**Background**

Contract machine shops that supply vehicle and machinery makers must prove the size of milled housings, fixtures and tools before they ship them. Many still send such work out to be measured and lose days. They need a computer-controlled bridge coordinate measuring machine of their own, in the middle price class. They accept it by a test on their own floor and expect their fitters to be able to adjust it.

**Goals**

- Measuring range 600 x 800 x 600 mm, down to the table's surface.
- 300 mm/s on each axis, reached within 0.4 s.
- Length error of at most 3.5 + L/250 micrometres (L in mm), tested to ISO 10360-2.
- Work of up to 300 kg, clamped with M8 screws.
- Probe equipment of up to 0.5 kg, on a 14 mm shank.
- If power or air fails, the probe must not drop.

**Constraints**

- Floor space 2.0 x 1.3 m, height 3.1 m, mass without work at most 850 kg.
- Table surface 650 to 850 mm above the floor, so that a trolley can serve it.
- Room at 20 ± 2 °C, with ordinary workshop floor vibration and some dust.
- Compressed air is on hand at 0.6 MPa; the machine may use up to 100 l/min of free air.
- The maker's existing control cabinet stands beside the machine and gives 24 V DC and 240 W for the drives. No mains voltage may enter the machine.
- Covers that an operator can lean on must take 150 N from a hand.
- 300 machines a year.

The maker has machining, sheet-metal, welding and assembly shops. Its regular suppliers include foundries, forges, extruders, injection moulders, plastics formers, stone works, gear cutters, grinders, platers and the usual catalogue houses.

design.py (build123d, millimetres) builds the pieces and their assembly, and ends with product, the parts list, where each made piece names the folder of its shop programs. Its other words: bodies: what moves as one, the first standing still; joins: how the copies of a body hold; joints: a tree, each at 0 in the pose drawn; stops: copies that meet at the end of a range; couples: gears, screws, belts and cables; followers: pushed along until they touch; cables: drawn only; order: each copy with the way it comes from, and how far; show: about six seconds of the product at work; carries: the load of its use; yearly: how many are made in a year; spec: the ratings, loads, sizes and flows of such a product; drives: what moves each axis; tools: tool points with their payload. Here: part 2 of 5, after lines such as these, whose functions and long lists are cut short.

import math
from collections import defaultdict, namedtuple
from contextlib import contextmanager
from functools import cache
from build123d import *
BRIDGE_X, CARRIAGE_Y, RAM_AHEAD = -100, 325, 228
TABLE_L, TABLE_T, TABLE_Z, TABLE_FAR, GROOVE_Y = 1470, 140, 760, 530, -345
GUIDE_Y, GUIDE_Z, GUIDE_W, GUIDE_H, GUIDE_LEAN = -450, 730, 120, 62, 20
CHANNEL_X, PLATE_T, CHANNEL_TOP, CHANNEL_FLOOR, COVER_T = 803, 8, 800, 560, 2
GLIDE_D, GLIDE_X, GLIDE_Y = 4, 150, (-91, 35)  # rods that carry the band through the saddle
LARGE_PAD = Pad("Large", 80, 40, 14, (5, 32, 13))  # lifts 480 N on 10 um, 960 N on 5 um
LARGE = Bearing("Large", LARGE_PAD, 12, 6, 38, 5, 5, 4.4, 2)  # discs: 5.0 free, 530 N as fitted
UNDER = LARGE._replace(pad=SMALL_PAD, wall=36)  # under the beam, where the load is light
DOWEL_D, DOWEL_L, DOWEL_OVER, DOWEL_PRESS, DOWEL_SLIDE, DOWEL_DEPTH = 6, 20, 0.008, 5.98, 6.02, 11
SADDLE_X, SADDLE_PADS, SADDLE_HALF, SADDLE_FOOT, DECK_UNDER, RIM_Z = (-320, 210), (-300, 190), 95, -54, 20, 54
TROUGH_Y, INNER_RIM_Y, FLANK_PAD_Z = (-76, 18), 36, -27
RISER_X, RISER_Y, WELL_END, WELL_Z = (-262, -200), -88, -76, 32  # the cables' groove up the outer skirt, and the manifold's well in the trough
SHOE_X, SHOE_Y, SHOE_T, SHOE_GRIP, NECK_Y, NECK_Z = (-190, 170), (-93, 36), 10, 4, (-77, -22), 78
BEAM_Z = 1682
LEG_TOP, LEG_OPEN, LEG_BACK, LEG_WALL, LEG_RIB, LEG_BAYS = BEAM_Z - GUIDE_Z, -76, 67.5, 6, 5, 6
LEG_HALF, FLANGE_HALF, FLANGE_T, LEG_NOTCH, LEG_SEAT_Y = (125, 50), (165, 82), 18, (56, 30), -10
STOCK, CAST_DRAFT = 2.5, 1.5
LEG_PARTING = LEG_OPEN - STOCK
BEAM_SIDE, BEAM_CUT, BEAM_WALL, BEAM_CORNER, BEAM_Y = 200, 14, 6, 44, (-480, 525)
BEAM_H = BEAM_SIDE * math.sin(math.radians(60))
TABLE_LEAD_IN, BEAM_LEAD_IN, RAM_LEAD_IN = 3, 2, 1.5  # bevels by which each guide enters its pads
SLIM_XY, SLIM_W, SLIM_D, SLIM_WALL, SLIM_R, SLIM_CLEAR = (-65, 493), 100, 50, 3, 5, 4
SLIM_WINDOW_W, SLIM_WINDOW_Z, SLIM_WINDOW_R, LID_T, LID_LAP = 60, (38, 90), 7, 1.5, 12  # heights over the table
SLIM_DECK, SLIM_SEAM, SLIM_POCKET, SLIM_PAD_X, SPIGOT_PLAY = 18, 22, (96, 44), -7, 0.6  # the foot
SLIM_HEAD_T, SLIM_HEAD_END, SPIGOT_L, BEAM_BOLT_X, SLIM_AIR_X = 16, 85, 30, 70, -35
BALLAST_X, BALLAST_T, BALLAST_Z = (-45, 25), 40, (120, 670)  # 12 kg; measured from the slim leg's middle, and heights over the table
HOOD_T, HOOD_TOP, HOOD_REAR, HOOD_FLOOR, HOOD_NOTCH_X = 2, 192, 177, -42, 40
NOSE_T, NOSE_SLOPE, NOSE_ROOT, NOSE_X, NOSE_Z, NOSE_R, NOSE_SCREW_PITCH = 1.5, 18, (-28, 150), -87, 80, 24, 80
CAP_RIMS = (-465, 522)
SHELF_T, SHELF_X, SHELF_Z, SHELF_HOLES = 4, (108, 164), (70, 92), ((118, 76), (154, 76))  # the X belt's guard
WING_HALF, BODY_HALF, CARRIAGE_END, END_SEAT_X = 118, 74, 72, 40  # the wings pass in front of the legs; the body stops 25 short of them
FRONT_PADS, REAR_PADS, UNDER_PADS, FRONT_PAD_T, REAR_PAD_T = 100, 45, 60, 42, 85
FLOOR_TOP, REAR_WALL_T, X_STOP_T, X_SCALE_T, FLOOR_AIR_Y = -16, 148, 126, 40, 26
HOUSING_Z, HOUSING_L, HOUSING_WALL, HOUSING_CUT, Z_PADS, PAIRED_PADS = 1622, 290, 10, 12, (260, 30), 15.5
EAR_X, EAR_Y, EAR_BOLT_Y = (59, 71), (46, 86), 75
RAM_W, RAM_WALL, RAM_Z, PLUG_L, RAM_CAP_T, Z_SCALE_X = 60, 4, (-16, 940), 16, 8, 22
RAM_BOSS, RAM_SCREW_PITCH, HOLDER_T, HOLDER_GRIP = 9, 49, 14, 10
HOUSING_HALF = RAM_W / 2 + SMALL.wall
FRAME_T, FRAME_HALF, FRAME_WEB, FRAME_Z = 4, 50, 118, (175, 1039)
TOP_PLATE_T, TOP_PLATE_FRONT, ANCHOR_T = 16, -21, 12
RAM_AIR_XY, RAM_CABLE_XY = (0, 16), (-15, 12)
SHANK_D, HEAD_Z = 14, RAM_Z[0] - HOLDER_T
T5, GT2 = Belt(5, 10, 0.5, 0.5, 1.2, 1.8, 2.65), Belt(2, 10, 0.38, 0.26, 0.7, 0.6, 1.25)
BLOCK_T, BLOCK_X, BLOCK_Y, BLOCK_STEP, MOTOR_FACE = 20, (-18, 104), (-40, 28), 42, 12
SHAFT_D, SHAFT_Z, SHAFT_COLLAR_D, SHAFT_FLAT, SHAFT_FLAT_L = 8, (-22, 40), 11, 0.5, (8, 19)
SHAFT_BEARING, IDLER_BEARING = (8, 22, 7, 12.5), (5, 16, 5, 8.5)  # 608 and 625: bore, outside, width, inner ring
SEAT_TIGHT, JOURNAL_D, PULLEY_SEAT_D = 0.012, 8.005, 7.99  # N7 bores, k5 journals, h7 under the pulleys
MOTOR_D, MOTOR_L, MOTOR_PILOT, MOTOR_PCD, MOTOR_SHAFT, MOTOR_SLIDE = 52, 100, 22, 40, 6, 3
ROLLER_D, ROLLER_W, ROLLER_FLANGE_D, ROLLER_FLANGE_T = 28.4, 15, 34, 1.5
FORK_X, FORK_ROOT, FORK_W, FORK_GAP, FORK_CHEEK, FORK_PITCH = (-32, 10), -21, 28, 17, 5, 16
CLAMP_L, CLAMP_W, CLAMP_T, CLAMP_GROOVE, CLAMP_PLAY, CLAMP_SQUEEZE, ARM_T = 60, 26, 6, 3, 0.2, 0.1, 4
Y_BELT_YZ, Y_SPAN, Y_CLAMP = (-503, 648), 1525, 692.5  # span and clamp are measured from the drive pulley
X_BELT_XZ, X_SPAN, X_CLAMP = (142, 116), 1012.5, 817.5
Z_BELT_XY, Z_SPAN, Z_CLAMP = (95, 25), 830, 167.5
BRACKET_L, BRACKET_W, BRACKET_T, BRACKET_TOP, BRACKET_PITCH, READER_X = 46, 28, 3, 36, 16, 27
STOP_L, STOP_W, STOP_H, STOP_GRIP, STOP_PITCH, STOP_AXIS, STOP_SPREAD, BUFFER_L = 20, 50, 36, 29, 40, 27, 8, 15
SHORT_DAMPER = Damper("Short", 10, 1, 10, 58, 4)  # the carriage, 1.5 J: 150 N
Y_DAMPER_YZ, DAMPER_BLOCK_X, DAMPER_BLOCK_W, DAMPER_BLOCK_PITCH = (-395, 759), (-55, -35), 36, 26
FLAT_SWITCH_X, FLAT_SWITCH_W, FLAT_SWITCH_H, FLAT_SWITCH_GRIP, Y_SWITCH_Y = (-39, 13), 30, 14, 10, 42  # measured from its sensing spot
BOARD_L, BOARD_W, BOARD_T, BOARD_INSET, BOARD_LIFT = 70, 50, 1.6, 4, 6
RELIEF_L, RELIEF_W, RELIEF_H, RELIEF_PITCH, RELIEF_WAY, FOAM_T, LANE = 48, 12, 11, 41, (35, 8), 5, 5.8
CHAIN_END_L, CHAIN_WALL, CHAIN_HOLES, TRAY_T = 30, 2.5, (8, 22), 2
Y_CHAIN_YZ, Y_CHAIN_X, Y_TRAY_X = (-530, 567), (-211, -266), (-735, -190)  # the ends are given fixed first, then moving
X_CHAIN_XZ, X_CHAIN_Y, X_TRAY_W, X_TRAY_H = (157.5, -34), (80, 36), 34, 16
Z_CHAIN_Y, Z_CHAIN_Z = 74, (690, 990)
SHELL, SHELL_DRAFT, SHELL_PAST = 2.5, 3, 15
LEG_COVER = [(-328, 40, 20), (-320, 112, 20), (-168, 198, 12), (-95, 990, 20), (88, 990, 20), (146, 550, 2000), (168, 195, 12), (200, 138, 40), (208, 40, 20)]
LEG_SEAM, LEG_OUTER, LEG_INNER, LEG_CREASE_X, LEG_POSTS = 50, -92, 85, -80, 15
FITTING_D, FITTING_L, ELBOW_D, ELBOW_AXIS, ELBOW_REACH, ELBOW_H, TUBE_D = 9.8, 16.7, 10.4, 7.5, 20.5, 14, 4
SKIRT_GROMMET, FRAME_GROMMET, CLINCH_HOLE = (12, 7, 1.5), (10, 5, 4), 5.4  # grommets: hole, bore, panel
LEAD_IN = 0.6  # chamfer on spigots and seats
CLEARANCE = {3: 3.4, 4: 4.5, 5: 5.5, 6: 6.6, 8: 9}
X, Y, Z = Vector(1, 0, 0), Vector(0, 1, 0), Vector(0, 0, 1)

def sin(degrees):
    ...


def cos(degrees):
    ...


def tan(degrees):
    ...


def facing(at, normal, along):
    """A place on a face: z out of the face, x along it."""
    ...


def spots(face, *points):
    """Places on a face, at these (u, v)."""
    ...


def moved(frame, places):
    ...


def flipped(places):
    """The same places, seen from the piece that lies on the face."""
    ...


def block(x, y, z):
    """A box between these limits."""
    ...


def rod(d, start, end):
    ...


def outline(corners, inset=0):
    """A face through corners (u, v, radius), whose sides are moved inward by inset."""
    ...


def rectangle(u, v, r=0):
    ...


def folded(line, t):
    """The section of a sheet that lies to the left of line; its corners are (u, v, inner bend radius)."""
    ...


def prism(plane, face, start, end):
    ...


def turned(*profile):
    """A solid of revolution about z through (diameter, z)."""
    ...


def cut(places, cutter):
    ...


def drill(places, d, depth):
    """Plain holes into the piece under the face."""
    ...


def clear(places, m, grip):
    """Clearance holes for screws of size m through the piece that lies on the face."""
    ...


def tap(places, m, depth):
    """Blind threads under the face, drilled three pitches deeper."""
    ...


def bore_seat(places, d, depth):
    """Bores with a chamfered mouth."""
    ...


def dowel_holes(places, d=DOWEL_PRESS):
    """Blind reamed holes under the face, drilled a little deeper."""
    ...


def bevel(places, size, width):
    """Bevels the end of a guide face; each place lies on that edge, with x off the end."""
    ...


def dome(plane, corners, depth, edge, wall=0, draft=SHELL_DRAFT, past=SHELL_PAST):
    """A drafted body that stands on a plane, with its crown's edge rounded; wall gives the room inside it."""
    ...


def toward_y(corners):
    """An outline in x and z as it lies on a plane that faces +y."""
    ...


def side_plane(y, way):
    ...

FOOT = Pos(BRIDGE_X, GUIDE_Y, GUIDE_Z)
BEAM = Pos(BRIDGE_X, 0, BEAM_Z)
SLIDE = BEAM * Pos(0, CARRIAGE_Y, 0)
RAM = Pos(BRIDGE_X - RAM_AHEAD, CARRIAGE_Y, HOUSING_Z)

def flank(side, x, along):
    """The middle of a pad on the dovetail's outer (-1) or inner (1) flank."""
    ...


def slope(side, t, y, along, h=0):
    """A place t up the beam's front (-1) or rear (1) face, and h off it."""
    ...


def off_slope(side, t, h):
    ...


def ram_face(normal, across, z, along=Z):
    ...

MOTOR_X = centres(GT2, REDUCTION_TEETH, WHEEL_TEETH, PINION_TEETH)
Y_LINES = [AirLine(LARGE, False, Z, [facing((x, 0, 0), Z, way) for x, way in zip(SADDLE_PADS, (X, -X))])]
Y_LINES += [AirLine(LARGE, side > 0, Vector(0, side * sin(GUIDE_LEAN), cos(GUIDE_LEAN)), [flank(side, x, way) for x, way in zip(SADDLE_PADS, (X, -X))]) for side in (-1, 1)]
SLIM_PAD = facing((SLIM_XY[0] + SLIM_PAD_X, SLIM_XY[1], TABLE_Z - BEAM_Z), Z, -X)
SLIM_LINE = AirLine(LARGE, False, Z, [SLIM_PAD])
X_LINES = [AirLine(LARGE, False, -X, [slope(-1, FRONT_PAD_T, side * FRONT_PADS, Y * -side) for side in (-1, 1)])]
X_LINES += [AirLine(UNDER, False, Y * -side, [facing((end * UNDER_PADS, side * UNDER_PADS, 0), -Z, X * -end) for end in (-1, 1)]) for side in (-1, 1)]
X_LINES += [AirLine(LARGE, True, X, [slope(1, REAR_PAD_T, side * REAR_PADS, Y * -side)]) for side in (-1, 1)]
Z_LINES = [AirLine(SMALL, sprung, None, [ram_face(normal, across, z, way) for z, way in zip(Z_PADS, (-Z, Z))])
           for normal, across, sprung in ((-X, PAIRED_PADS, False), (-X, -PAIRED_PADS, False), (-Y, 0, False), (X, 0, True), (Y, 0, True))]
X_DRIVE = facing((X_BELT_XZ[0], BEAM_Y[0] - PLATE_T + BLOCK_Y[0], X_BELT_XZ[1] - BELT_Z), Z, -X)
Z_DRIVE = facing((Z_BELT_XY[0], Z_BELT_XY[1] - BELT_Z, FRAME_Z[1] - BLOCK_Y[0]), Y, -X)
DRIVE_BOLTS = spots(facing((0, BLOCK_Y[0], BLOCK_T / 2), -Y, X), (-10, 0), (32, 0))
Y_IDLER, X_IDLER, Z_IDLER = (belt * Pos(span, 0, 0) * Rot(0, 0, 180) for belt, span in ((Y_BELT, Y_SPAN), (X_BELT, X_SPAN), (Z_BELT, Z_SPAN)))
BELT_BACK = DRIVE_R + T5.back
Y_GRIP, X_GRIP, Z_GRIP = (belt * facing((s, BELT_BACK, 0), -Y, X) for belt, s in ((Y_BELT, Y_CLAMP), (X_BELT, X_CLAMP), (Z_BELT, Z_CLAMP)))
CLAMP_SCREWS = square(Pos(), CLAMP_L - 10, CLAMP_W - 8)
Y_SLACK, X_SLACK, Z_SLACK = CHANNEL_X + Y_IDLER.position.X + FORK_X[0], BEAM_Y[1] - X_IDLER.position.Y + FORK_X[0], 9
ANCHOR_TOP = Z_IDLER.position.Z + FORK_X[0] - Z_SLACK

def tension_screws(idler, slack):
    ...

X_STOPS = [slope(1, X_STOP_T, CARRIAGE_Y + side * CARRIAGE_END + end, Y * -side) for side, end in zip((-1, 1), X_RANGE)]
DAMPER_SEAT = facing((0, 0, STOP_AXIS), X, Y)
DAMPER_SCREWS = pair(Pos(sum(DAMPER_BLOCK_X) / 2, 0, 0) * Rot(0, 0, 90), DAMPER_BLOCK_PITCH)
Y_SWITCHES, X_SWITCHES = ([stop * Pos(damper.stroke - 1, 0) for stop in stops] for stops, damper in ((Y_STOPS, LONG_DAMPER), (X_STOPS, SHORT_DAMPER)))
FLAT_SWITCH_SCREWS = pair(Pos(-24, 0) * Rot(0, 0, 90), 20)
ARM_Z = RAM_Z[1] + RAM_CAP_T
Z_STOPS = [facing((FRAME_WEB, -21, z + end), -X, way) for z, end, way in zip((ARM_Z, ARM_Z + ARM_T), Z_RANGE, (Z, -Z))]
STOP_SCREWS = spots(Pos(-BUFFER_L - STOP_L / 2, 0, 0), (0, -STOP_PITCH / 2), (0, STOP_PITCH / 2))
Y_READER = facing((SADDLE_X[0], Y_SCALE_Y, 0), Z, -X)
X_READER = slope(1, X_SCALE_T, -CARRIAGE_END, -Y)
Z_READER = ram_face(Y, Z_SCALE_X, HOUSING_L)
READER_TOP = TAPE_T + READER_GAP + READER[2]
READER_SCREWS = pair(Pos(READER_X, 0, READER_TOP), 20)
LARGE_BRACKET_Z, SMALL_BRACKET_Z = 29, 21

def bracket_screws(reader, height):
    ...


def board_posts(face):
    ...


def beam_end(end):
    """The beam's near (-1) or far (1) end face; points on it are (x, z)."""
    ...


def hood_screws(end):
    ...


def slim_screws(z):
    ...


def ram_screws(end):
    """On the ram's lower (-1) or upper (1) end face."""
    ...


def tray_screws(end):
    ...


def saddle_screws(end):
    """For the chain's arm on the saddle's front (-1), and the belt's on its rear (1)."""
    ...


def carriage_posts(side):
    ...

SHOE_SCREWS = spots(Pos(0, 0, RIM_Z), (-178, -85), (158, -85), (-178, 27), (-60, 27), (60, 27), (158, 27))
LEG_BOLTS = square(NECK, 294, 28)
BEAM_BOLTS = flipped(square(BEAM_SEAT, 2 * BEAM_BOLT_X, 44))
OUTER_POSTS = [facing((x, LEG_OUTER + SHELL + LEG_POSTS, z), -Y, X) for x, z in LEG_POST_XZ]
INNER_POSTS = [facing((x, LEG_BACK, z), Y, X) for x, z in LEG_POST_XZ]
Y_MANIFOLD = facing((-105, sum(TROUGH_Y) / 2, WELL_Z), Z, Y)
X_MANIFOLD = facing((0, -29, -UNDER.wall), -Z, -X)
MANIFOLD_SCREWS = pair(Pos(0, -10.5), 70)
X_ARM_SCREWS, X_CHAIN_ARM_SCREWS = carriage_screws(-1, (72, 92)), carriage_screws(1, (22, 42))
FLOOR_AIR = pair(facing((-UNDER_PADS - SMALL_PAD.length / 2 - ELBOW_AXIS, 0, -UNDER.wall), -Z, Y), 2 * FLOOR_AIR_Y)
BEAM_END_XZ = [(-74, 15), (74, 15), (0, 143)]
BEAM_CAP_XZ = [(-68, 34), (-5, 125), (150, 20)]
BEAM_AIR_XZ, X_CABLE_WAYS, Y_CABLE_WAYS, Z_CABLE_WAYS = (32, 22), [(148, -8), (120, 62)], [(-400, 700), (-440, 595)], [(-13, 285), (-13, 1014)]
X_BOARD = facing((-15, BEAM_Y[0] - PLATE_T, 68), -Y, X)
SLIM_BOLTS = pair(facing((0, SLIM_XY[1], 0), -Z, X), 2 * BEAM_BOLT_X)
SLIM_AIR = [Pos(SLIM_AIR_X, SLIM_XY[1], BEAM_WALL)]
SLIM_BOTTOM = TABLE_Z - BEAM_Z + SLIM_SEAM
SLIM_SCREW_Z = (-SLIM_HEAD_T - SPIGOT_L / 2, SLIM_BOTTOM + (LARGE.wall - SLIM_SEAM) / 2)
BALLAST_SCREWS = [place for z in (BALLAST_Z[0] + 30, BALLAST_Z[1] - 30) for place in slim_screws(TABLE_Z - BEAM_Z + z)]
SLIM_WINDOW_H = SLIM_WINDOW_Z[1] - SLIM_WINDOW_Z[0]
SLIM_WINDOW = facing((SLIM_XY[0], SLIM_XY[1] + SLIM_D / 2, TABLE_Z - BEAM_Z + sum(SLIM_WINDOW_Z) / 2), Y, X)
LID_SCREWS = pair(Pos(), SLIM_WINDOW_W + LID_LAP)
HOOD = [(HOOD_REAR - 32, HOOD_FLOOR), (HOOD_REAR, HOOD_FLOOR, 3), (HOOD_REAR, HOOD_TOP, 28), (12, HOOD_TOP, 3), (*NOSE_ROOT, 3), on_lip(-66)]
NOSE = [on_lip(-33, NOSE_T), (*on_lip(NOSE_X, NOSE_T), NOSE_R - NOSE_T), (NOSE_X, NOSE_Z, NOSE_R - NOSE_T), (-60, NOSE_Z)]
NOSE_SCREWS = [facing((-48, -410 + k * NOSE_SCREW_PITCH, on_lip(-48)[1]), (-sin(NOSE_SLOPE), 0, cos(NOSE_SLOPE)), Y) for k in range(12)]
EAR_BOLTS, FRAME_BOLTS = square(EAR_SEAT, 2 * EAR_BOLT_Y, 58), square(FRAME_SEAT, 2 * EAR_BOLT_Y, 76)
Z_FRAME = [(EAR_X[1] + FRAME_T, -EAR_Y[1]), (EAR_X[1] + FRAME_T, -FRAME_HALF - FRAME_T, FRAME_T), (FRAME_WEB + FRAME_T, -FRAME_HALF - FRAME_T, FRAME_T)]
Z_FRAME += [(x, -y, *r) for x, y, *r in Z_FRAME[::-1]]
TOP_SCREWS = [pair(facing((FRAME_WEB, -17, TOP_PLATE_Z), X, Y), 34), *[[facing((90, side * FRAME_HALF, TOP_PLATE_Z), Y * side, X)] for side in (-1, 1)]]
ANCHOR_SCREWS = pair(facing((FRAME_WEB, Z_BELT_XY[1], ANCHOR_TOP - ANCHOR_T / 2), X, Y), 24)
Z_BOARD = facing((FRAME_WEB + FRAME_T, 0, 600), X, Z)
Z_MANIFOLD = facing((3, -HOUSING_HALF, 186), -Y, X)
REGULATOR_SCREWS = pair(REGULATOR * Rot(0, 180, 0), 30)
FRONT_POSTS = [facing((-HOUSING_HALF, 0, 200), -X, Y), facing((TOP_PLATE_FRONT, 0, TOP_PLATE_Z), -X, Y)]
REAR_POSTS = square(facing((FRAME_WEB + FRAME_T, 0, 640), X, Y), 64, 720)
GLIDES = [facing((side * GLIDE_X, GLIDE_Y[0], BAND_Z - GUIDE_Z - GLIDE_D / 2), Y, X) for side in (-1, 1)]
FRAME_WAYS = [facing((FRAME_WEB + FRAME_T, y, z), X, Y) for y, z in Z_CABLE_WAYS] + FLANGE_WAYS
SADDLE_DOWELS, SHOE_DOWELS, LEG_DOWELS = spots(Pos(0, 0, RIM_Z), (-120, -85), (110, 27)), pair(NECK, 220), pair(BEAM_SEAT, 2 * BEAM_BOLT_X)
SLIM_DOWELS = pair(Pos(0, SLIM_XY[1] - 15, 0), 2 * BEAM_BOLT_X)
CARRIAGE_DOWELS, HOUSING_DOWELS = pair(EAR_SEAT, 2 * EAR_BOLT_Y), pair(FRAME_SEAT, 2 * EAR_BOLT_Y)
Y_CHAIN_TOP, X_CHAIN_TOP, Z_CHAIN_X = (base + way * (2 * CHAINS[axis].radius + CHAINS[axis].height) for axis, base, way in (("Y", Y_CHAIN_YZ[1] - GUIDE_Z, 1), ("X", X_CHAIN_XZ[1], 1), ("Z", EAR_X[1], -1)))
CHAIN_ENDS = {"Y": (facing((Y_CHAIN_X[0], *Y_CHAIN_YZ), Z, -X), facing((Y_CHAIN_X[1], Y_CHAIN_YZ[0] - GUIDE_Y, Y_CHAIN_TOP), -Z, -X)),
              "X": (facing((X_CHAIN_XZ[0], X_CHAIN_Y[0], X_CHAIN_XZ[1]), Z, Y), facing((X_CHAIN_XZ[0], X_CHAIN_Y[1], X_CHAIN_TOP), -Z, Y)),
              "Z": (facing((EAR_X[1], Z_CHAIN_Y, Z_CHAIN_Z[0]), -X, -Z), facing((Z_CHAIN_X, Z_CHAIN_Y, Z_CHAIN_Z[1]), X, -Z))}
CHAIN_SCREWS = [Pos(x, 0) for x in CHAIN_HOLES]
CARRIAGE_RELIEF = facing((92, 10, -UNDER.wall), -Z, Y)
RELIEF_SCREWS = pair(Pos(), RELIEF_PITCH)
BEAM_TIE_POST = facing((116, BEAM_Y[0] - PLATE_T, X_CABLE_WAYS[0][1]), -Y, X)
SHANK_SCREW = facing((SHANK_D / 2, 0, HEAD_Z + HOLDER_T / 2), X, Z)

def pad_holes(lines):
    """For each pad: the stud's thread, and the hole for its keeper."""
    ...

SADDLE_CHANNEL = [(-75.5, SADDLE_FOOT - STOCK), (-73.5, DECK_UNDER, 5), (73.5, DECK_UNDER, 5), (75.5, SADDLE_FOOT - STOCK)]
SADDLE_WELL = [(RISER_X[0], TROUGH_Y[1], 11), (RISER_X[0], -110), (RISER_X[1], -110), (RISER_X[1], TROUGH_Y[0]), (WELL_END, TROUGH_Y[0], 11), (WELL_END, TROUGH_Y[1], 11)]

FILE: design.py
@cache
def saddle_casting():
    """The saddle as it leaves the sand, parted at the skirts' lower edge."""
    lean = tan(CAST_DRAFT)
    half, foot, top, floor = SADDLE_HALF + 1, SADDLE_FOOT - STOCK, RIM_Z + STOCK, LARGE.wall + STOCK
    rise = top - foot
    section = [(-half, foot), *SADDLE_CHANNEL, (half, foot),
               (half - (30 - foot) * lean, 30), (half - 12, floor), (INNER_RIM_Y + 1, floor, 4), (INNER_RIM_Y, top), (TROUGH_Y[1] - STOCK, top), (TROUGH_Y[1] - STOCK - 1, floor, 4),
               (TROUGH_Y[0] + STOCK + 1, floor, 4), (TROUGH_Y[0] + STOCK, top), (-half + rise * lean, top)]
    front, rear = SADDLE_X[0] - STOCK, SADDLE_X[1] + STOCK
    with BuildPart() as casting:
        with BuildSketch(Plane.YZ):
            add(outline(section))
        extrude(amount=rear - front, both=True)
        with BuildSketch(Plane.XZ):
            add(outline([(front - rise * lean, foot), (rear + rise * lean, foot), (rear, top), (front, top)]))
        extrude(amount=2 * half, both=True, mode=Mode.INTERSECT)
        add(dome(Plane.XY.offset(foot), rectangle(RISER_X, (-2 * half, RISER_Y), 5), rise + 1, 0, draft=-CAST_DRAFT, past=1), mode=Mode.SUBTRACT)
    return casting.part


@cache
def make_saddle():
    """Straddles the dovetail; the band runs through the trough on its back"""
    with BuildPart() as saddle:
        add(saddle_casting())
        add(block(SADDLE_X, (-200, 200), (SADDLE_FOOT, RIM_Z)), mode=Mode.INTERSECT)
        add(block(SADDLE_X, TROUGH_Y, (LARGE.wall, RIM_Z)), mode=Mode.SUBTRACT)
        add(prism(Plane.XY, outline(SADDLE_WELL), WELL_Z, RIM_Z), mode=Mode.SUBTRACT)
        cut([flank(side, 0, X) for side in (-1, 1)], block((-400, 400), (-60, 60), (LARGE.wall, 100)))
        pad_holes(Y_LINES)
        tap(SHOE_SCREWS, 6, 14)
        dowel_holes(SADDLE_DOWELS)
        tap(bracket_screws(Y_READER, LARGE_BRACKET_Z) + saddle_screws(-1) + saddle_screws(1), 4, 10)
        drill(moved(Y_MANIFOLD, MANIFOLD_SCREWS), 4, WELL_Z - DECK_UNDER)
        cut(GLIDES, rod(GLIDE_D + 0.1, -SADDLE_HALF, 2 * SADDLE_HALF))
    return saddle.part


@cache
def make_band_glide():
    with BuildPart() as glide:
        with BuildSketch():
            Circle(GLIDE_D / 2)
        extrude(amount=GLIDE_Y[1] - GLIDE_Y[0])
    return glide.part


@cache
def make_shoe():
    """Bridges the band's trough; its neck rises through the channel's slot"""
    with BuildPart() as shoe:
        with BuildSketch(Plane.XY.offset(RIM_Z)):
            add(outline(rectangle(SHOE_X, SHOE_Y, 4)))
        extrude(amount=SHOE_T)
        with BuildSketch(Plane.XY.offset(RIM_Z)):
            add(outline(rectangle((-FLANGE_HALF[0], FLANGE_HALF[0]), NECK_Y, 4)))
        extrude(amount=NECK_Z - RIM_Z)
        clear(SHOE_SCREWS, 6, SHOE_T)
        cut(SHOE_SCREWS, rod(11, SHOE_GRIP, SHOE_T))
        drill(LEG_BOLTS, 8, NECK_Z - RIM_Z)
        cut(SADDLE_DOWELS, rod(DOWEL_SLIDE, 0, SHOE_T))
        dowel_holes(SHOE_DOWELS)
    return shoe.part


LEG_ENDS = (NECK_Z + FLANGE_T, LEG_TOP - FLANGE_T)
EAR_CUT_R = 11
EAR_CUTS = [rectangle(sorted((side * (half + 1), side * 220)), sorted((z, z + way * 24)), EAR_CUT_R) for half, z, way in zip(LEG_HALF, LEG_ENDS, (1, -1)) for side in (-1, 1)]


def leg_node(side, k):
    """Where the ribs meet the leg's front (-1) or rear (1) wall."""
    share = k / LEG_BAYS
    return side * (LEG_HALF[0] + share * (LEG_HALF[1] - LEG_HALF[0]) - LEG_WALL + LEG_RIB / 2), LEG_ENDS[0] + share * (LEG_ENDS[1] - LEG_ENDS[0]), 14


@cache
def leg_casting():
    """An open box, parted at its rim, as its outside and its bays; the zigzag of ribs between them makes it stiff in torsion."""
    rim, depth = side_plane(LEG_PARTING, 1), LEG_BACK + STOCK - LEG_PARTING
    extra = STOCK + depth * tan(CAST_DRAFT) - 1
    low, high = LEG_ENDS[0] + extra, LEG_ENDS[1] - extra
    right = [(FLANGE_HALF[0] + 3, NECK_Z - extra, 8), (FLANGE_HALF[0] + 3, low, 8), (LEG_HALF[0], low, 6), (LEG_HALF[1], high, 6), (FLANGE_HALF[1] + 2, high, 8), (FLANGE_HALF[1] + 2, LEG_TOP + extra, 8)]
    bays = [[leg_node((-1) ** k, k), leg_node(-(-1) ** k, max(k - 1, 0)), leg_node(-(-1) ** k, min(k + 1, LEG_BAYS))] for k in range(LEG_BAYS + 1)]
    outside = dome(rim, toward_y(right + [(-x, z, r) for x, z, r in right[::-1]]), depth, 0, draft=CAST_DRAFT, past=0)
    return outside, [dome(rim, toward_y(bay), depth - STOCK - LEG_WALL + LEG_RIB / 2, 4 + LEG_RIB / 2, LEG_RIB / 2, CAST_DRAFT, past=1) for bay in bays]


LEG_CABLE_WAY = rectangle((-LEG_NOTCH[0] / 2, LEG_NOTCH[0] / 2), (LEG_ENDS[1] - 20, LEG_TOP + 20))


@cache
def make_wide_leg():
    outside, bays = leg_casting()
    with BuildPart() as leg:
        add(outside)
        add(bays, mode=Mode.SUBTRACT)
        add(block((-200, 200), (LEG_OPEN, LEG_BACK), (NECK_Z, LEG_TOP)), mode=Mode.INTERSECT)
        add(block((-200, 200), (LEG_OPEN - 10, LEG_SEAT_Y), (LEG_TOP - 1, LEG_TOP)), mode=Mode.SUBTRACT)  # the beam bears only behind this step
        for ear in EAR_CUTS:  # seats for the bolts' heads
            add(prism(Plane.XZ, outline(ear), -100, 100), mode=Mode.SUBTRACT)
        add(prism(Plane.XZ, outline(LEG_CABLE_WAY), -LEG_OPEN - LEG_NOTCH[1], 100), mode=Mode.SUBTRACT)
        clear(LEG_BOLTS + BEAM_BOLTS, 8, FLANGE_T)
        dowel_holes(flipped(SHOE_DOWELS), DOWEL_SLIDE)
        dowel_holes(LEG_DOWELS)
        cut(OUTER_POSTS, rod(12, 0, 5))
        tap(OUTER_POSTS + INNER_POSTS, 4, 10)
    return leg.part


def triangle(inset, corner):
    """The beam's section, with its faces moved in and its corners cut off this far from their points."""
    centre, points = Vector(0, BEAM_H / 3), []
    for turn in (0, 120, 240):
        out, reach = Vector(sin(-turn), cos(-turn)), 2 * BEAM_H / 3 - corner
        points += [tuple(centre + out * reach + Z.cross(out) * side * (corner - 2 * inset) * tan(30))[:2] for side in (-1, 1)]
    return points


BEAM_TIP = BEAM_CUT * cos(30)
BEAM_ENTRY = [facing((0, BEAM_Y[1], 0), -Z, Y), *[slope(side, BEAM_SIDE / 2, BEAM_Y[1], Y) for side in (1, -1)]]
BEAM_DOWELS = flipped(moved(BEAM.inverse() * FOOT, LEG_DOWELS) + SLIM_DOWELS)


@cache
def make_beam():
    with BuildPart() as beam:
        with BuildSketch(Plane.XZ.offset(-BEAM_Y[1])):
            add(outline(triangle(0, BEAM_TIP)))
            add(outline(triangle(BEAM_WALL, BEAM_CORNER)), mode=Mode.SUBTRACT)
        extrude(amount=BEAM_Y[1] - BEAM_Y[0])
        tap(moved(BEAM.inverse() * FOOT, BEAM_BOLTS) + SLIM_BOLTS, 8, 16)
        tap(beam_end(-1)(*BEAM_END_XZ) + beam_end(1)(*BEAM_END_XZ), 6, 16)
        drill([stop * screw for stop in X_STOPS for screw in DAMPER_SCREWS] + [switch * screw for switch in X_SWITCHES for screw in FLAT_SWITCH_SCREWS], 4, BEAM_WALL + 0.5)
        dowel_holes(BEAM_DOWELS, DOWEL_SLIDE)
        bevel(BEAM_ENTRY, BEAM_LEAD_IN, BEAM_SIDE)
        drill(SLIM_AIR, 8, BEAM_WALL)
    return beam.part


def slim_plan(inset):
    (x, y), r = SLIM_XY, SLIM_R
    return outline(rectangle((x - SLIM_W / 2, x + SLIM_W / 2), (y - SLIM_D / 2, y + SLIM_D / 2), r), inset)


def slim_spigot(rear=SLIM_W / 2 - SLIM_WALL - SPIGOT_PLAY):
    """It is loose in the box section on three sides, and its screws draw it to the fourth; the leg's faced end stands on its shoulder."""
    x, y = SLIM_W / 2 - SLIM_WALL, SLIM_D / 2 - SLIM_WALL
    return Pos(*SLIM_XY) * outline(rectangle((SPIGOT_PLAY - x, rear), (SPIGOT_PLAY - y, y - 0.05), 3))


@cache
def make_slim_leg():
    with BuildPart() as leg:
        with BuildSketch(Plane.XY.offset(SLIM_BOTTOM)):
            add(slim_plan(0))
            add(slim_plan(SLIM_WALL), mode=Mode.SUBTRACT)
        extrude(amount=-SLIM_HEAD_T - SLIM_BOTTOM)
        clear([screw for z in SLIM_SCREW_Z for screw in slim_screws(z)] + BALLAST_SCREWS, 5, SLIM_WALL + 1)
        with BuildSketch(Plane(SLIM_WINDOW)):  # spanner and key reach the pad's stud, which levels the beam
            RectangleRounded(SLIM_WINDOW_W, SLIM_WINDOW_H, SLIM_WINDOW_R)
        extrude(amount=-SLIM_WALL, mode=Mode.SUBTRACT)
        drill(moved(SLIM_WINDOW, LID_SCREWS), 3, SLIM_WALL + 0.5)
    return leg.part


@cache
def make_slim_leg_ballast():
    """A flat bar that keeps the slim leg's pad down; the pad's air tube runs beside it"""
    x, face, table = SLIM_XY[0], SLIM_XY[1] + SLIM_D / 2 - SLIM_WALL - 0.05, TABLE_Z - BEAM_Z
    with BuildPart() as ballast:
        add(block((x + BALLAST_X[0], x + BALLAST_X[1]), (face - BALLAST_T, face), (table + BALLAST_Z[0], table + BALLAST_Z[1])))
        tap(BALLAST_SCREWS, 5, 10)
    return ballast.part


@cache
def make_slim_leg_lid():
    with BuildPart() as lid:
        with BuildSketch():
            RectangleRounded(SLIM_WINDOW_W + 2 * LID_LAP, SLIM_WINDOW_H + 6, 5)
        extrude(amount=LID_T)
        clear(LID_SCREWS, 3, LID_T)
    return lid.part


@cache
def make_slim_leg_head():
    x, y = SLIM_XY
    with BuildPart() as head:
        with BuildSketch():
            add(outline(rectangle((x - SLIM_W / 2, SLIM_HEAD_END), (y - SLIM_D / 2, y + SLIM_D / 2), SLIM_R)))
        extrude(amount=-SLIM_HEAD_T)
        extrude(slim_spigot(), -SLIM_HEAD_T - SPIGOT_L)
        chamfer(head.faces().sort_by(Axis.Z)[0].edges(), LEAD_IN)
        clear(SLIM_BOLTS, 8, SLIM_HEAD_T)
        cut(SLIM_BOLTS[:1], rod(15, SLIM_HEAD_T, SLIM_HEAD_T + SPIGOT_L))
        drill(SLIM_AIR, 8, BEAM_WALL + SLIM_HEAD_T + SPIGOT_L)
        tap(slim_screws(SLIM_SCREW_Z[0]), 5, 10)
        dowel_holes(SLIM_DOWELS)
    return head.part


@cache
def make_slim_leg_foot():
    """Carries the leg on its shoulder."""
    table = Plane.XY.offset(SLIM_PAD.position.Z)
    with BuildPart() as foot:
        with BuildSketch(table.offset(SLIM_CLEAR)):
            add(slim_plan(0))
        extrude(amount=SLIM_SEAM - SLIM_CLEAR)
        with BuildSketch(table.offset(SLIM_SEAM)):
            add(slim_spigot(SLIM_PAD_X + LARGE_PAD.length / 2))
        extrude(amount=LARGE.wall - SLIM_SEAM)
        chamfer(foot.faces().sort_by(Axis.Z)[-1].edges(), LEAD_IN)
        with BuildSketch(table):
            with Locations(SLIM_XY):
                RectangleRounded(*SLIM_POCKET, 4.5)
        extrude(amount=SLIM_DECK, mode=Mode.SUBTRACT)
        pad_holes([SLIM_LINE])
        drill([SLIM_PAD * Pos(-LARGE_PAD.length / 2 - ELBOW_AXIS, 0, SLIM_SEAM)], 11.5, SLIM_SEAM - SLIM_DECK)  # for the air elbow
        tap(slim_screws(SLIM_SCREW_Z[1]), 5, 10)
    return foot.part


@cache
def make_beam_plate(end):
    """On the beam's near end (-1) it holds the X drive, on its far end (1) the idler"""
    top, rear, floor, on_end = HOOD_TOP - HOOD_T, HOOD_REAR - HOOD_T, X_CHAIN_XZ[1], beam_end(end)
    edge = [(-88, 1, 3), (108, 1, 3), (108, floor, 3), (rear, floor, 4), (rear, top, 30), (22, top, 10), (-95, 24, 10)]
    with BuildPart() as plate:
        with BuildSketch(Plane.XZ.offset(-BEAM_Y[end > 0])):
            add(outline(edge))
            if end < 0:
                with Locations(X_BELT_XZ):
                    RectangleRounded(44, 16, 3, mode=Mode.SUBTRACT)
                with Locations(X_CABLE_WAYS):
                    SlotOverall(42, 16, mode=Mode.SUBTRACT)
                with Locations(BEAM_AIR_XZ):
                    Circle(6, mode=Mode.SUBTRACT)
        extrude(amount=-end * PLATE_T)
        clear(on_end(*BEAM_END_XZ), 6, PLATE_T)
        clear(on_end(*SHELF_HOLES), 4, PLATE_T)
        drill(on_end(*BEAM_CAP_XZ, out=PLATE_T), 4, PLATE_T)
        tap(sum(hood_screws(end), tray_screws(end)), 4, 10)
        if end < 0:
            clear(moved(X_DRIVE, DRIVE_BOLTS), 5, PLATE_T)
            drill(board_posts(X_BOARD), 3, PLATE_T)
            drill([BEAM_TIE_POST], 4, PLATE_T)
        else:
            clear(tension_screws(X_IDLER, X_SLACK), 5, PLATE_T)
    return plate.part


SHELF = [(BEAM_Y[1], SHELF_Z[0]), (BEAM_Y[1], SHELF_Z[1], SHELF_T), (BEAM_Y[0], SHELF_Z[1], SHELF_T), (BEAM_Y[0], SHELF_Z[0])]
SHELF_SCREWS = beam_end(-1)(*SHELF_HOLES) + beam_end(1)(*SHELF_HOLES)


@cache
def make_belt_guard():
    """A shelf between the X belt and the slot under the hood in which the carriage runs"""
    with BuildPart() as guard:
        with BuildSketch(Plane.YZ.offset(SHELF_X[0])):
            add(folded(SHELF, SHELF_T))
        extrude(amount=SHELF_X[1] - SHELF_X[0])
        drill(SHELF_SCREWS, 4, SHELF_T)
    return guard.part


X_TRAY_X, X_TRAY_Z = (X_CHAIN_XZ[0] - X_TRAY_W / 2, X_CHAIN_XZ[0] + X_TRAY_W / 2), X_CHAIN_XZ[1] - TRAY_T
X_TRAY = [(X_TRAY_X[0], X_TRAY_Z + X_TRAY_H), (X_TRAY_X[0], X_TRAY_Z, TRAY_T), (X_TRAY_X[1], X_TRAY_Z, TRAY_T), (X_TRAY_X[1], X_TRAY_Z + X_TRAY_H)]


@cache
def make_x_chain_tray():
    """A trough between the beam's plates for the chain's lower run and its cables"""
    with BuildPart() as tray:
        with BuildSketch(Plane.XZ.offset(1 - BEAM_Y[1])):
            add(folded(X_TRAY, TRAY_T))
        extrude(amount=BEAM_Y[1] - BEAM_Y[0] - 2)
        with BuildSketch(Plane.XY.offset(X_TRAY_Z)):
            add(outline(rectangle((X_TRAY_X[0] + 3 * TRAY_T, X_TRAY_X[1] - 3 * TRAY_T), (BEAM_Y[0] - PLATE_T - 2, BEAM_Y[1] + PLATE_T + 2), 3)))
        extrude(amount=TRAY_T)
        clear(tray_screws(-1) + tray_screws(1), 4, TRAY_T)
        drill(moved(CHAIN_ENDS["X"][0], CHAIN_SCREWS), CLEARANCE[3], TRAY_T)
    return tray.part


@cache
def make_hood():
    start, end = BEAM_Y[0] - PLATE_T - 3, BEAM_Y[1] + PLATE_T + 3
    with BuildPart() as hood:
        with BuildSketch(Plane.XZ.offset(-end)):
            add(folded(HOOD, HOOD_T))
        extrude(amount=end - start)
        for span in ((start, CAP_RIMS[0] + 0.5), (CAP_RIMS[1] - 0.5, end)):  # only top and back run on under the caps
            add(block((NOSE_X, HOOD_NOTCH_X), span, (0, HOOD_TOP)), mode=Mode.SUBTRACT)
        clear([screw for side in (-1, 1) for row in hood_screws(side) for screw in row], 4, HOOD_T)
        drill(NOSE_SCREWS, CLINCH_HOLE, HOOD_T + 0.5)  # for M4 self-clinching nuts
    return hood.part


@cache
def make_hood_nose():
    with BuildPart() as nose:
        with BuildSketch(Plane.XZ.offset(0.5 - CAP_RIMS[1])):
            add(folded(NOSE, NOSE_T))
        extrude(amount=CAP_RIMS[1] - CAP_RIMS[0] - 1)
        clear(NOSE_SCREWS, 4, NOSE_T + 0.5)
    return nose.part


# ---------------------------------------------------------------- carriage and ram

def parted(corners, half, stock):
    """A section drawn both ways from the parting plane; stock lies on the sides that follow a corner marked as machined."""
    sections = []
    for y in (-half, 0, half):
        draft = half * tan(1.2) * (y == 0)
        inset = [-(stock + draft * bool(stock) if machined else draft) for _, machined in corners]
        sections.append((Plane.XZ.offset(y) * outline([point for point, _ in corners], inset)).outer_wire())
    return Solid.make_loft(sections, ruled=True)


def carriage_body(stock):
    """The long front wall with its wings, and the short body under and behind the beam."""
    flange, wall, gap, under = EAR_X[1] - RAM_AHEAD, LARGE.wall, DECK_UNDER, -UNDER.wall
    front = [((flange, under), True), ((-128, under), False), ((-122, 4), False), (off_slope(-1, 15, gap), False), (off_slope(-1, FRONT_PAD_T + 22, gap), False),
             (off_slope(-1, FRONT_PAD_T + 22, wall), True), (off_slope(-1, FRONT_PAD_T - 22, wall), True), (off_slope(-1, FRONT_PAD_T - 22, wall + 30), False), ((flange, 51), True)]
    body = [((-140, under), True), ((110, under), False), ((128, -18), False), (off_slope(1, 10, wall), True), (off_slope(1, REAR_WALL_T, wall), False), (off_slope(1, REAR_WALL_T, gap), False),
            (off_slope(1, 15, gap), False), ((110, -8), False), ((102, FLOOR_TOP), False), ((-102, FLOOR_TOP), False), ((-140, 14), False)]
    return parted(front, WING_HALF, stock) + parted(body, BODY_HALF, stock)


@cache
def make_carriage():
    """Wraps the beam from below; the Z housing is bolted to its front"""
    with BuildPart() as carriage:
        add(carriage_body(0))
        for side in (-1, 1):  # seats for the arms, the read head and the dampers
            add(block((END_SEAT_X, 200), sorted((side * CARRIAGE_END, side * WING_HALF)), (-100, 200)), mode=Mode.SUBTRACT)
        pad_holes(X_LINES)
        drill(FLOOR_AIR, 6.5, UNDER.wall)
        tap(moved(SLIDE.inverse() * RAM, EAR_BOLTS), 6, 16)
        dowel_holes(moved(SLIDE.inverse() * RAM, CARRIAGE_DOWELS))
        tap(moved(CARRIAGE_RELIEF, RELIEF_SCREWS), 3, 7)
        tap(bracket_screws(X_READER, LARGE_BRACKET_Z) + X_ARM_SCREWS + X_CHAIN_ARM_SCREWS + moved(X_MANIFOLD, MANIFOLD_SCREWS), 4, 11.5)
    return carriage.part


HOUSING_HALF_SECTION = [(-HOUSING_HALF, HOUSING_CUT - HOUSING_HALF), (HOUSING_CUT - HOUSING_HALF, -HOUSING_HALF), (EAR_X[0], -HOUSING_HALF), (EAR_X[0], -EAR_Y[1]), (EAR_X[1], -EAR_Y[1]), (EAR_X[1], -EAR_Y[0]), (HOUSING_HALF, -EAR_Y[0])]
HOUSING_SECTION = HOUSING_HALF_SECTION + [(x, -y) for x, y in HOUSING_HALF_SECTION[::-1]]
HOUSING_BORE = rectangle(*[(HOUSING_WALL - HOUSING_HALF, HOUSING_HALF - HOUSING_WALL)] * 2, 8)


@cache
def make_z_housing():
    with BuildPart() as housing:
        with BuildSketch():
            add(outline(HOUSING_SECTION))
            add(outline(HOUSING_BORE), mode=Mode.SUBTRACT)
        extrude(amount=HOUSING_L)
        pad_holes(Z_LINES)
        clear(EAR_BOLTS, 6, EAR_X[1] - EAR_X[0])
        cut(CARRIAGE_DOWELS, rod(DOWEL_SLIDE, 0, EAR_X[1] - EAR_X[0]))
        drill(FRAME_BOLTS, 6, EAR_X[1] - EAR_X[0])
        drill(HOUSING_DOWELS, DOWEL_PRESS, EAR_X[1] - EAR_X[0])
        drill(carriage_posts(-1) + carriage_posts(1), 5, HOUSING_WALL + 0.5)
        drill(FRONT_POSTS[:1] + moved(Z_MANIFOLD, MANIFOLD_SCREWS), 4, HOUSING_WALL + 1)
        tap(bracket_screws(Z_READER, SMALL_BRACKET_Z), 4, 10)
    return housing.part


RAM_PLAN, RAM_INSIDE = rectangle(*[(-RAM_W / 2, RAM_W / 2)] * 2), RAM_W / 2 - RAM_WALL
RAM_BORE = [(u * cos(turn) - v * sin(turn), u * sin(turn) + v * cos(turn), 3) for turn in range(0, 360, 90) for u, v in ((RAM_INSIDE, RAM_INSIDE - RAM_BOSS), (RAM_INSIDE - RAM_BOSS, RAM_INSIDE))]
RAM_ENTRY = [ram_face(normal, 0, RAM_Z[0], -Z) for normal in (X, -X, Y, -Y)]


@cache
def make_ram():
    """Cap and probe holder are screwed to its faced ends, into the bosses in its corners."""
    with BuildPart() as ram:
        with BuildSketch(Plane.XY.offset(RAM_Z[0])):
            add(outline(RAM_PLAN))
            add(outline(RAM_BORE), mode=Mode.SUBTRACT)
        extrude(amount=RAM_Z[1] - RAM_Z[0])
        bevel(RAM_ENTRY, RAM_LEAD_IN, 2 * RAM_W)
        tap(ram_screws(-1) + ram_screws(1), 4, 14)
    return ram.part


@cache
def make_ram_cap():
    """The balance cylinder hangs from its M16 x 1.5 thread"""
    with BuildPart() as cap:
        extrude(Plane.XY.offset(RAM_Z[1]) * outline(RAM_PLAN), RAM_CAP_T)
        extrude(Plane.XY.offset(RAM_Z[1]) * outline(RAM_BORE, SPIGOT_PLAY), -PLUG_L)
        chamfer(cap.faces().sort_by(Axis.Z)[0].edges(), LEAD_IN)
        drill([Pos(0, 0, ARM_Z)], 16, RAM_CAP_T + PLUG_L)
        drill(spots(Pos(0, 0, ARM_Z), RAM_AIR_XY, RAM_CABLE_XY), 6.5, RAM_CAP_T + PLUG_L)
        clear(ram_screws(1), 4, RAM_CAP_T)
    return cap.part


@cache
def make_probe_holder():
    """Its bore takes the probe head's 14 mm shank"""
    with BuildPart() as holder:
        with BuildSketch(Plane.XY.offset(HEAD_Z)):
            RectangleRounded(RAM_W, RAM_W, 2)
        extrude(amount=HOLDER_T)
        bore_seat([facing((0, 0, HEAD_Z), -Z, X)], SHANK_D, HOLDER_T)
        cut([SHANK_SCREW], rod(5, -1, RAM_W))
        clear(ram_screws(-1), 4, HOLDER_T)
        cut(ram_screws(-1), rod(7.5, HOLDER_GRIP, HOLDER_T))
    return holder.part


@cache
def make_z_frame():
    """A hat section that stands on the housing's ears and comes off for transport"""
    with BuildPart() as frame:
        with BuildSketch(Plane.XY.offset(FRAME_Z[0])):
            add(folded(Z_FRAME, FRAME_T))
        extrude(amount=FRAME_Z[1] - FRAME_Z[0])
        clear(FRAME_BOLTS, 6, FRAME_T)
        cut(HOUSING_DOWELS, rod(DOWEL_SLIDE, 0, FRAME_T))
        clear(sum(TOP_SCREWS, []) + ANCHOR_SCREWS, 5, FRAME_T)
        clear(REGULATOR_SCREWS, 4, FRAME_T)
        drill([stop * screw for stop in Z_STOPS for screw in STOP_SCREWS] + REAR_POSTS, 4, FRAME_T)
        drill(board_posts(Z_BOARD) + moved(CHAIN_ENDS["Z"][0], CHAIN_SCREWS), 3, FRAME_T)
        drill(FRAME_WAYS, FRAME_GROMMET[0], FRAME_T)
        cut(moved(Z_GRIP, CLAMP_SCREWS), rod(7, 0, FRAME_HALF))  # a key reaches the belt clamp's screws
    return frame.part


@cache
def make_top_plate():
    """Carries the Z drive and the balance rod"""
    with BuildPart() as plate:
        with BuildSketch(Plane.XY.offset(FRAME_Z[1])):
            add(outline(rectangle((TOP_PLATE_FRONT, FRAME_WEB), (-FRAME_HALF, FRAME_HALF), 4)))
            with Locations(Z_BELT_XY):
                RectangleRounded(39, 16, 4.5, mode=Mode.SUBTRACT)
        extrude(amount=-TOP_PLATE_T)
        clear(moved(Z_DRIVE, DRIVE_BOLTS), 5, TOP_PLATE_T)
        drill([Pos(0, 0, FRAME_Z[1])], CLEARANCE[6], TOP_PLATE_T)
        tap(sum(TOP_SCREWS, []), 5, 10)
        tap(FRONT_POSTS[1:], 4, 10)
    return plate.part

@cache
def make_idler_anchor():
    x, y = Z_BELT_XY
    with BuildPart() as anchor:
        with BuildSketch(Plane.XY.offset(ANCHOR_TOP)):
            add(outline(rectangle((x - 17, FRAME_WEB), (y - 19, y + 19), 2)))
        extrude(amount=-ANCHOR_T)
        clear(tension_screws(Z_IDLER, Z_SLACK), 5, ANCHOR_T)
        tap(ANCHOR_SCREWS, 5, 10)
    return anchor.part


# ---------------------------------------------------------------- drives, stops and read heads

@cache
def make_drive_housing():
    """Two 608 bearings sit against its middle shoulder; the motor slides in slots to tighten the short belt"""
    _, outside, width, _ = SHAFT_BEARING
    with BuildPart() as housing:
        with BuildSketch():
            add(outline(rectangle(BLOCK_X, BLOCK_Y, 4)))
            Circle(outside / 2 - 1.5, mode=Mode.SUBTRACT)
            with Locations((MOTOR_X, 0)):
                SlotCenterToCenter(MOTOR_SLIDE, MOTOR_PILOT + 0.2, mode=Mode.SUBTRACT)
                with PolarLocations(MOTOR_PCD / 2, 4, rotate=False):
                    SlotCenterToCenter(MOTOR_SLIDE, CLEARANCE[4], mode=Mode.SUBTRACT)
        extrude(amount=BLOCK_T)
        add(block((BLOCK_STEP, BLOCK_X[1]), BLOCK_Y, (0, MOTOR_FACE)), mode=Mode.SUBTRACT)
        bore_seat([Pos(0, 0, BLOCK_T), Rot(180, 0, 0)], outside - SEAT_TIGHT, width)
        tap(DRIVE_BOLTS, 5, 14)
    return housing.part


SHAFT_SHOULDERS = (SHAFT_BEARING[2], BLOCK_T - SHAFT_BEARING[2])


def shaft_end(end):
    """The countershaft from its lower (0) or upper (1) end to its collar."""
    tip, journal, shoulder, way = SHAFT_Z[end], end * BLOCK_T, SHAFT_SHOULDERS[end], 1 - 2 * end
    return [(SHAFT_D - 1, tip), (PULLEY_SEAT_D, tip + way / 2), (PULLEY_SEAT_D, journal - way), (JOURNAL_D, journal), (JOURNAL_D, shoulder), (SHAFT_COLLAR_D, shoulder)]


@cache
def make_countershaft():
    with BuildPart() as shaft:
        add(turned((0, SHAFT_Z[0]), *shaft_end(0), *shaft_end(1)[::-1], (0, SHAFT_Z[1])))
        for span in ((SHAFT_Z[0], SHAFT_Z[0] + SHAFT_FLAT_L[0]), (SHAFT_Z[1] - SHAFT_FLAT_L[1], SHAFT_Z[1])):  # flats for the pulleys' set screws
            add(block((SHAFT_D / 2 - SHAFT_FLAT, SHAFT_D), (-SHAFT_D, SHAFT_D), span), mode=Mode.SUBTRACT)
    return shaft.part


@cache
def make_idler_roller():
    """Runs on two 625 bearings."""
    outside, width = IDLER_BEARING[1] - SEAT_TIGHT, IDLER_BEARING[2]
    end, flange = ROLLER_W / 2, ROLLER_W / 2 - ROLLER_FLANGE_T
    half = [(ROLLER_D, flange), (ROLLER_FLANGE_D, flange), (ROLLER_FLANGE_D, end), (outside + 0.6, end), (outside, end - 0.3), (outside, end - width), (outside - 2, end - width)]
    with BuildPart() as roller:
        add(turned(*half, *[(d, -z) for d, z in half[::-1]]))
    return roller.part


@cache
def make_idler_fork():
    """Two screws draw it toward its plate and so tighten the belt"""
    half = FORK_GAP / 2 + FORK_CHEEK
    with BuildPart() as fork:
        with BuildSketch(Plane.XZ):
            add(outline(rectangle(FORK_X, (-half, half), 1)))
            add(outline(rectangle((FORK_ROOT, FORK_X[1] + 10), (-FORK_GAP / 2, FORK_GAP / 2), 4.5)), mode=Mode.SUBTRACT)
            chamfer(vertices().group_by(Axis.X)[-1].sort_by(Axis.Y)[1:3], LEAD_IN)
        extrude(amount=FORK_W / 2, both=True)
        drill([Pos(0, 0, half)], IDLER_BEARING[0], 2 * half)
        drill(tension_screws(Pos(), 0), 5, FORK_ROOT - FORK_X[0] + 1)
    return fork.part


CLAMP_LAND = T5.back + T5.land - CLAMP_SQUEEZE
CLAMP_FLOOR = CLAMP_LAND + T5.tooth + CLAMP_PLAY
CLAMP_TEETH = [(k + 0.5) * T5.pitch - CLAMP_L / 2 for k in range(CLAMP_L // T5.pitch)]


@cache
def make_belt_clamp():
    """Each end of the open T5 belt lies with six teeth in its grooves, and is squeezed against the arm"""
    with BuildPart() as clamp:
        with BuildSketch():
            Rectangle(CLAMP_L, CLAMP_W)
        extrude(amount=CLAMP_T)
        with BuildSketch():
            Rectangle(CLAMP_L, T5.width + 2 * CLAMP_PLAY)
        extrude(amount=CLAMP_LAND, mode=Mode.SUBTRACT)
        with BuildSketch():
            with Locations([(x, 0) for x in CLAMP_TEETH]):
                SlotCenterToCenter(T5.width + 2 * CLAMP_PLAY, CLAMP_GROOVE, rotation=90)
        extrude(amount=CLAMP_FLOOR, mode=Mode.SUBTRACT)
        clear(CLAMP_SCREWS, 3, CLAMP_T)
    return clamp.part


@cache
def make_cable_clamp():
    """A bridge whose foam lining presses a row of cables to the face under it"""
    with BuildPart() as clamp:
        with BuildSketch():
            Rectangle(RELIEF_L, RELIEF_W)
        extrude(amount=RELIEF_H)
        with BuildSketch():
            Rectangle(RELIEF_WAY[0], RELIEF_W)
        extrude(amount=RELIEF_WAY[1], mode=Mode.SUBTRACT)
        clear(RELIEF_SCREWS, 3, RELIEF_H)
    return clamp.part


Y_ARM_Y, Y_ARM_Z = (-100, -74), Y_BELT_YZ[1] - GUIDE_Z + BELT_BACK
Y_ARM = [(SADDLE_X[1] - 72, Y_ARM_Z), (SADDLE_X[1] + ARM_T, Y_ARM_Z, ARM_T), (SADDLE_X[1] + ARM_T, 10)]
Y_CHAIN_ARM = [(SADDLE_X[0] - ARM_T, 10), (SADDLE_X[0] - ARM_T, Y_CHAIN_TOP, ARM_T), (Y_CHAIN_X[1], Y_CHAIN_TOP)]
X_ARM_X = X_BELT_XZ[0] - BELT_BACK
X_ARM = [(64, -CARRIAGE_END - ARM_T), (X_ARM_X, -CARRIAGE_END - ARM_T, ARM_T), (X_ARM_X, -4)]
X_CHAIN_ARM = [(CARRIAGE_END + ARM_T, 27), (CARRIAGE_END + ARM_T, X_CHAIN_TOP + ARM_T, ARM_T), (X_CHAIN_Y[1], X_CHAIN_TOP + ARM_T)]
Z_ARM_X, Z_ARM_FRONT, Z_ARM_END = Z_BELT_XY[0] - BELT_BACK, 12, 100
Z_ARM = [(Z_ARM_X, ARM_Z - 68), (Z_ARM_X, ARM_Z + ARM_T, ARM_T), (Z_CHAIN_X, ARM_Z + ARM_T, ARM_T), (Z_CHAIN_X, Z_CHAIN_Z[1])]


@cache
def make_y_belt_arm():
    """Takes the belt's pull to the saddle"""
    outer, inner, root = *Y_ARM_Y, -58
    with BuildPart() as arm:
        with BuildSketch(Plane.XZ.offset(-root)):
            add(folded(Y_ARM, ARM_T))
        extrude(amount=root - outer)
        with BuildSketch(Plane.YZ):  # clear of the flank's pad
            add(outline([(root, Y_ARM_Z + 10), (root + 10, 20), (inner, 20), (inner, -14)]))
        extrude(amount=2 * SADDLE_X[1], mode=Mode.SUBTRACT)
        with BuildSketch(Plane.XY.offset(Y_ARM_Z)):
            add(outline(rectangle((Y_ARM[0][0], SADDLE_X[1] - 2 * ARM_T), (outer, -40))))
        extrude(amount=ARM_T)
        clear(saddle_screws(1), 4, ARM_T)
        drill(moved(FOOT.inverse() * Y_GRIP, CLAMP_SCREWS), 3, ARM_T)
    return arm.part


@cache
def make_y_chain_arm():
    with BuildPart() as arm:
        with BuildSketch(Plane.XZ.offset(-Y_ARM_Y[1])):
            add(folded(Y_CHAIN_ARM, ARM_T))
        extrude(amount=Y_ARM_Y[1] - Y_ARM_Y[0])
        clear(saddle_screws(-1), 4, ARM_T)
        drill(moved(CHAIN_ENDS["Y"][1], CHAIN_SCREWS), 3, ARM_T)
    return arm.part


@cache
def make_x_chain_arm():
    front, rear = 112, 138
    with BuildPart() as arm:
        with BuildSketch(Plane.YZ.offset(front)):
            add(folded(X_CHAIN_ARM, ARM_T))
        extrude(amount=rear - front)
        with BuildSketch(Plane.XZ.offset(-CARRIAGE_END)):
            add(outline(rectangle((97, rear), (X_CHAIN_ARM[0][1], X_CHAIN_TOP - 7))))
        extrude(amount=-ARM_T)
        with BuildSketch(Plane.XY.offset(X_CHAIN_TOP)):
            add(outline(rectangle((front, X_CHAIN_XZ[0] + 10), (X_CHAIN_Y[1], X_CHAIN_Y[1] + CHAIN_END_L - 1))))
        extrude(amount=ARM_T)
        clear(X_CHAIN_ARM_SCREWS, 4, ARM_T)
        drill(moved(CHAIN_ENDS["X"][1], CHAIN_SCREWS), 3, ARM_T)
    return arm.part


@cache
def make_x_belt_arm():
    with BuildPart() as arm:
        with BuildSketch(Plane.XY):
            add(folded(X_ARM, ARM_T))
        extrude(amount=BEAM_H)
        with BuildSketch(Plane.XZ):
            add(outline([(86, 66, 3), (98, 66, 3), (104, 98, 3), (140, 98), (140, 132), (114, 132), (68, 98, 3)]))
        extrude(amount=WING_HALF, mode=Mode.INTERSECT)
        clear(X_ARM_SCREWS, 4, ARM_T)
        drill(moved(SLIDE.inverse() * BEAM * X_GRIP, CLAMP_SCREWS), 3, ARM_T)
    return arm.part


Z_ARM_Y, Z_TONGUE_Y, Z_TAB_Y = (Z_BELT_XY[1] - 16, Z_BELT_XY[1] + 16), (-42, 2), (34, 60)


@cache
def make_z_belt_arm():
    """Its tongue meets the buffers at both ends of the ram's travel, and its tab carries the chain"""
    front = (Z_ARM_FRONT, ARM_Z + ARM_T)
    with BuildPart() as arm:
        for line, (near, far) in ((Z_ARM[:2] + [front], Z_ARM_Y), ([front] + Z_ARM[2:], Z_TAB_Y)):
            with BuildSketch(Plane.XZ.offset(-far)):
                add(folded(line, ARM_T))
            extrude(amount=far - near)
        with BuildSketch(Plane.XY.offset(ARM_Z)):
            add(outline([(Z_ARM_FRONT, Z_TONGUE_Y[0], 3), (Z_ARM_END, Z_TONGUE_Y[0], 3), (Z_ARM_END, Z_TONGUE_Y[1], 3), (64, Z_TONGUE_Y[1], 3), (64, Z_ARM_Y[0], 3), (70, Z_ARM_Y[0]), (70, Z_ARM_Y[1]),
                         (45, Z_ARM_Y[1], 3), (26, Z_TAB_Y[1], 3), (Z_ARM_FRONT, Z_TAB_Y[1])]))
        extrude(amount=ARM_T)
        with BuildSketch(Plane.YZ.offset(Z_CHAIN_X)):
            add(outline(rectangle((Z_TAB_Y[0], Z_CHAIN_Y + 8), (Z_CHAIN_Z[1] - CHAIN_END_L + 1, Z_CHAIN_Z[1]))))
        extrude(amount=-ARM_T)
        cut(ram_screws(1)[2:], rod(CLEARANCE[4], RAM_CAP_T, RAM_CAP_T + ARM_T))
        drill(moved(Z_GRIP, CLAMP_SCREWS) + moved(CHAIN_ENDS["Z"][1], CHAIN_SCREWS), 3, ARM_T)
    return arm.part


BUFFER_SEAT = facing((-BUFFER_L, -STOP_SPREAD, STOP_AXIS), X, Y)
SWITCH_SEAT = facing((-BUFFER_L, STOP_SPREAD, STOP_AXIS), X, Y)


@cache
def make_stop_block():
    """Holds a rubber buffer and an M8 x 1 limit switch"""
    with BuildPart() as stop:
        with BuildSketch():
            add(outline(rectangle((-BUFFER_L - STOP_L, -BUFFER_L), (-STOP_W / 2, STOP_W / 2), 2)))
        extrude(amount=STOP_H)
        clear(STOP_SCREWS, 4, STOP_H)
        cut(STOP_SCREWS, rod(7.5, STOP_GRIP, STOP_H))
        drill([BUFFER_SEAT], 6, STOP_L)
        drill([SWITCH_SEAT], 8, STOP_L)
    return stop.part


@cache
def make_damper_block():
    """Holds one of the carriage's dampers; the limit switch's lead runs through under it"""
    back, front = DAMPER_BLOCK_X
    with BuildPart() as holder:
        with BuildSketch():
            add(outline(rectangle(DAMPER_BLOCK_X, (-DAMPER_BLOCK_W / 2, DAMPER_BLOCK_W / 2), 2)))
        extrude(amount=STOP_H)
        clear(DAMPER_SCREWS, 4, STOP_H)
        cut(DAMPER_SCREWS, rod(7.5, STOP_GRIP, STOP_H))
        drill([Pos(front, 0) * DAMPER_SEAT], SHORT_DAMPER.thread, front - back)
        drill([facing((front, 0, FLAT_SWITCH_H / 2), X, Y)], 4.5, front - back)
    return holder.part


@cache
def make_reader_bracket():
    """Its slots set the read head's gap"""
    with BuildPart() as bracket:
        with BuildSketch(Plane.XZ):
            Polygon((0, READER_TOP), (BRACKET_L, READER_TOP), (BRACKET_L, READER_TOP + BRACKET_T), (2 * BRACKET_T, READER_TOP + BRACKET_T), (2 * BRACKET_T, BRACKET_TOP), (0, BRACKET_TOP), align=None)
        extrude(amount=BRACKET_W / 2, both=True)
        with BuildSketch(Plane.YZ):
            with Locations([(side * BRACKET_PITCH / 2, (LARGE_BRACKET_Z + SMALL_BRACKET_Z) / 2) for side in (-1, 1)]):
                SlotCenterToCenter(LARGE_BRACKET_Z - SMALL_BRACKET_Z + 1, CLEARANCE[4], rotation=90)
        extrude(amount=2 * BRACKET_T, mode=Mode.SUBTRACT)
        clear(READER_SCREWS, 3, BRACKET_T)
    return bracket.part


@cache
def make_axis_board():
    """Joins one axis's read head and limit switches to its signal cable; the probe input is used on Z, and spare on Y and X"""
    with BuildPart() as board:
        with BuildSketch():
            Rectangle(BOARD_L, BOARD_W)
        extrude(amount=BOARD_T)
        cut(board_posts(Pos()), rod(3.2, 0, BOARD_T))
    return board.part


# ---------------------------------------------------------------- formed covers
# Each *_form(wall) gives the cover's outside at wall = 0, and its inside, the forming tool, at wall = SHELL.

def shell(form, *limits):
    """Adds the sheet drawn over a form, trimmed to these limits in x, y and z."""
    add(form(0))
    add(block(*limits), mode=Mode.INTERSECT)
    add(form(SHELL), mode=Mode.SUBTRACT)


def leg_form(way, wall):
    if way > 0:
        return dome(side_plane(LEG_SEAM, 1), toward_y(LEG_COVER), LEG_INNER - LEG_SEAM, 9, wall)
    crease = outline([(LEG_CREASE_X - 10, LEG_OUTER - 2), (LEG_CREASE_X + 10, LEG_OUTER - 2), (LEG_CREASE_X, LEG_OUTER + 2)], -wall)
    return dome(side_plane(LEG_SEAM, -1), LEG_COVER, LEG_SEAM - LEG_OUTER, 9, wall) - prism(Plane.XY, crease, 0, 2 * LEG_TOP)
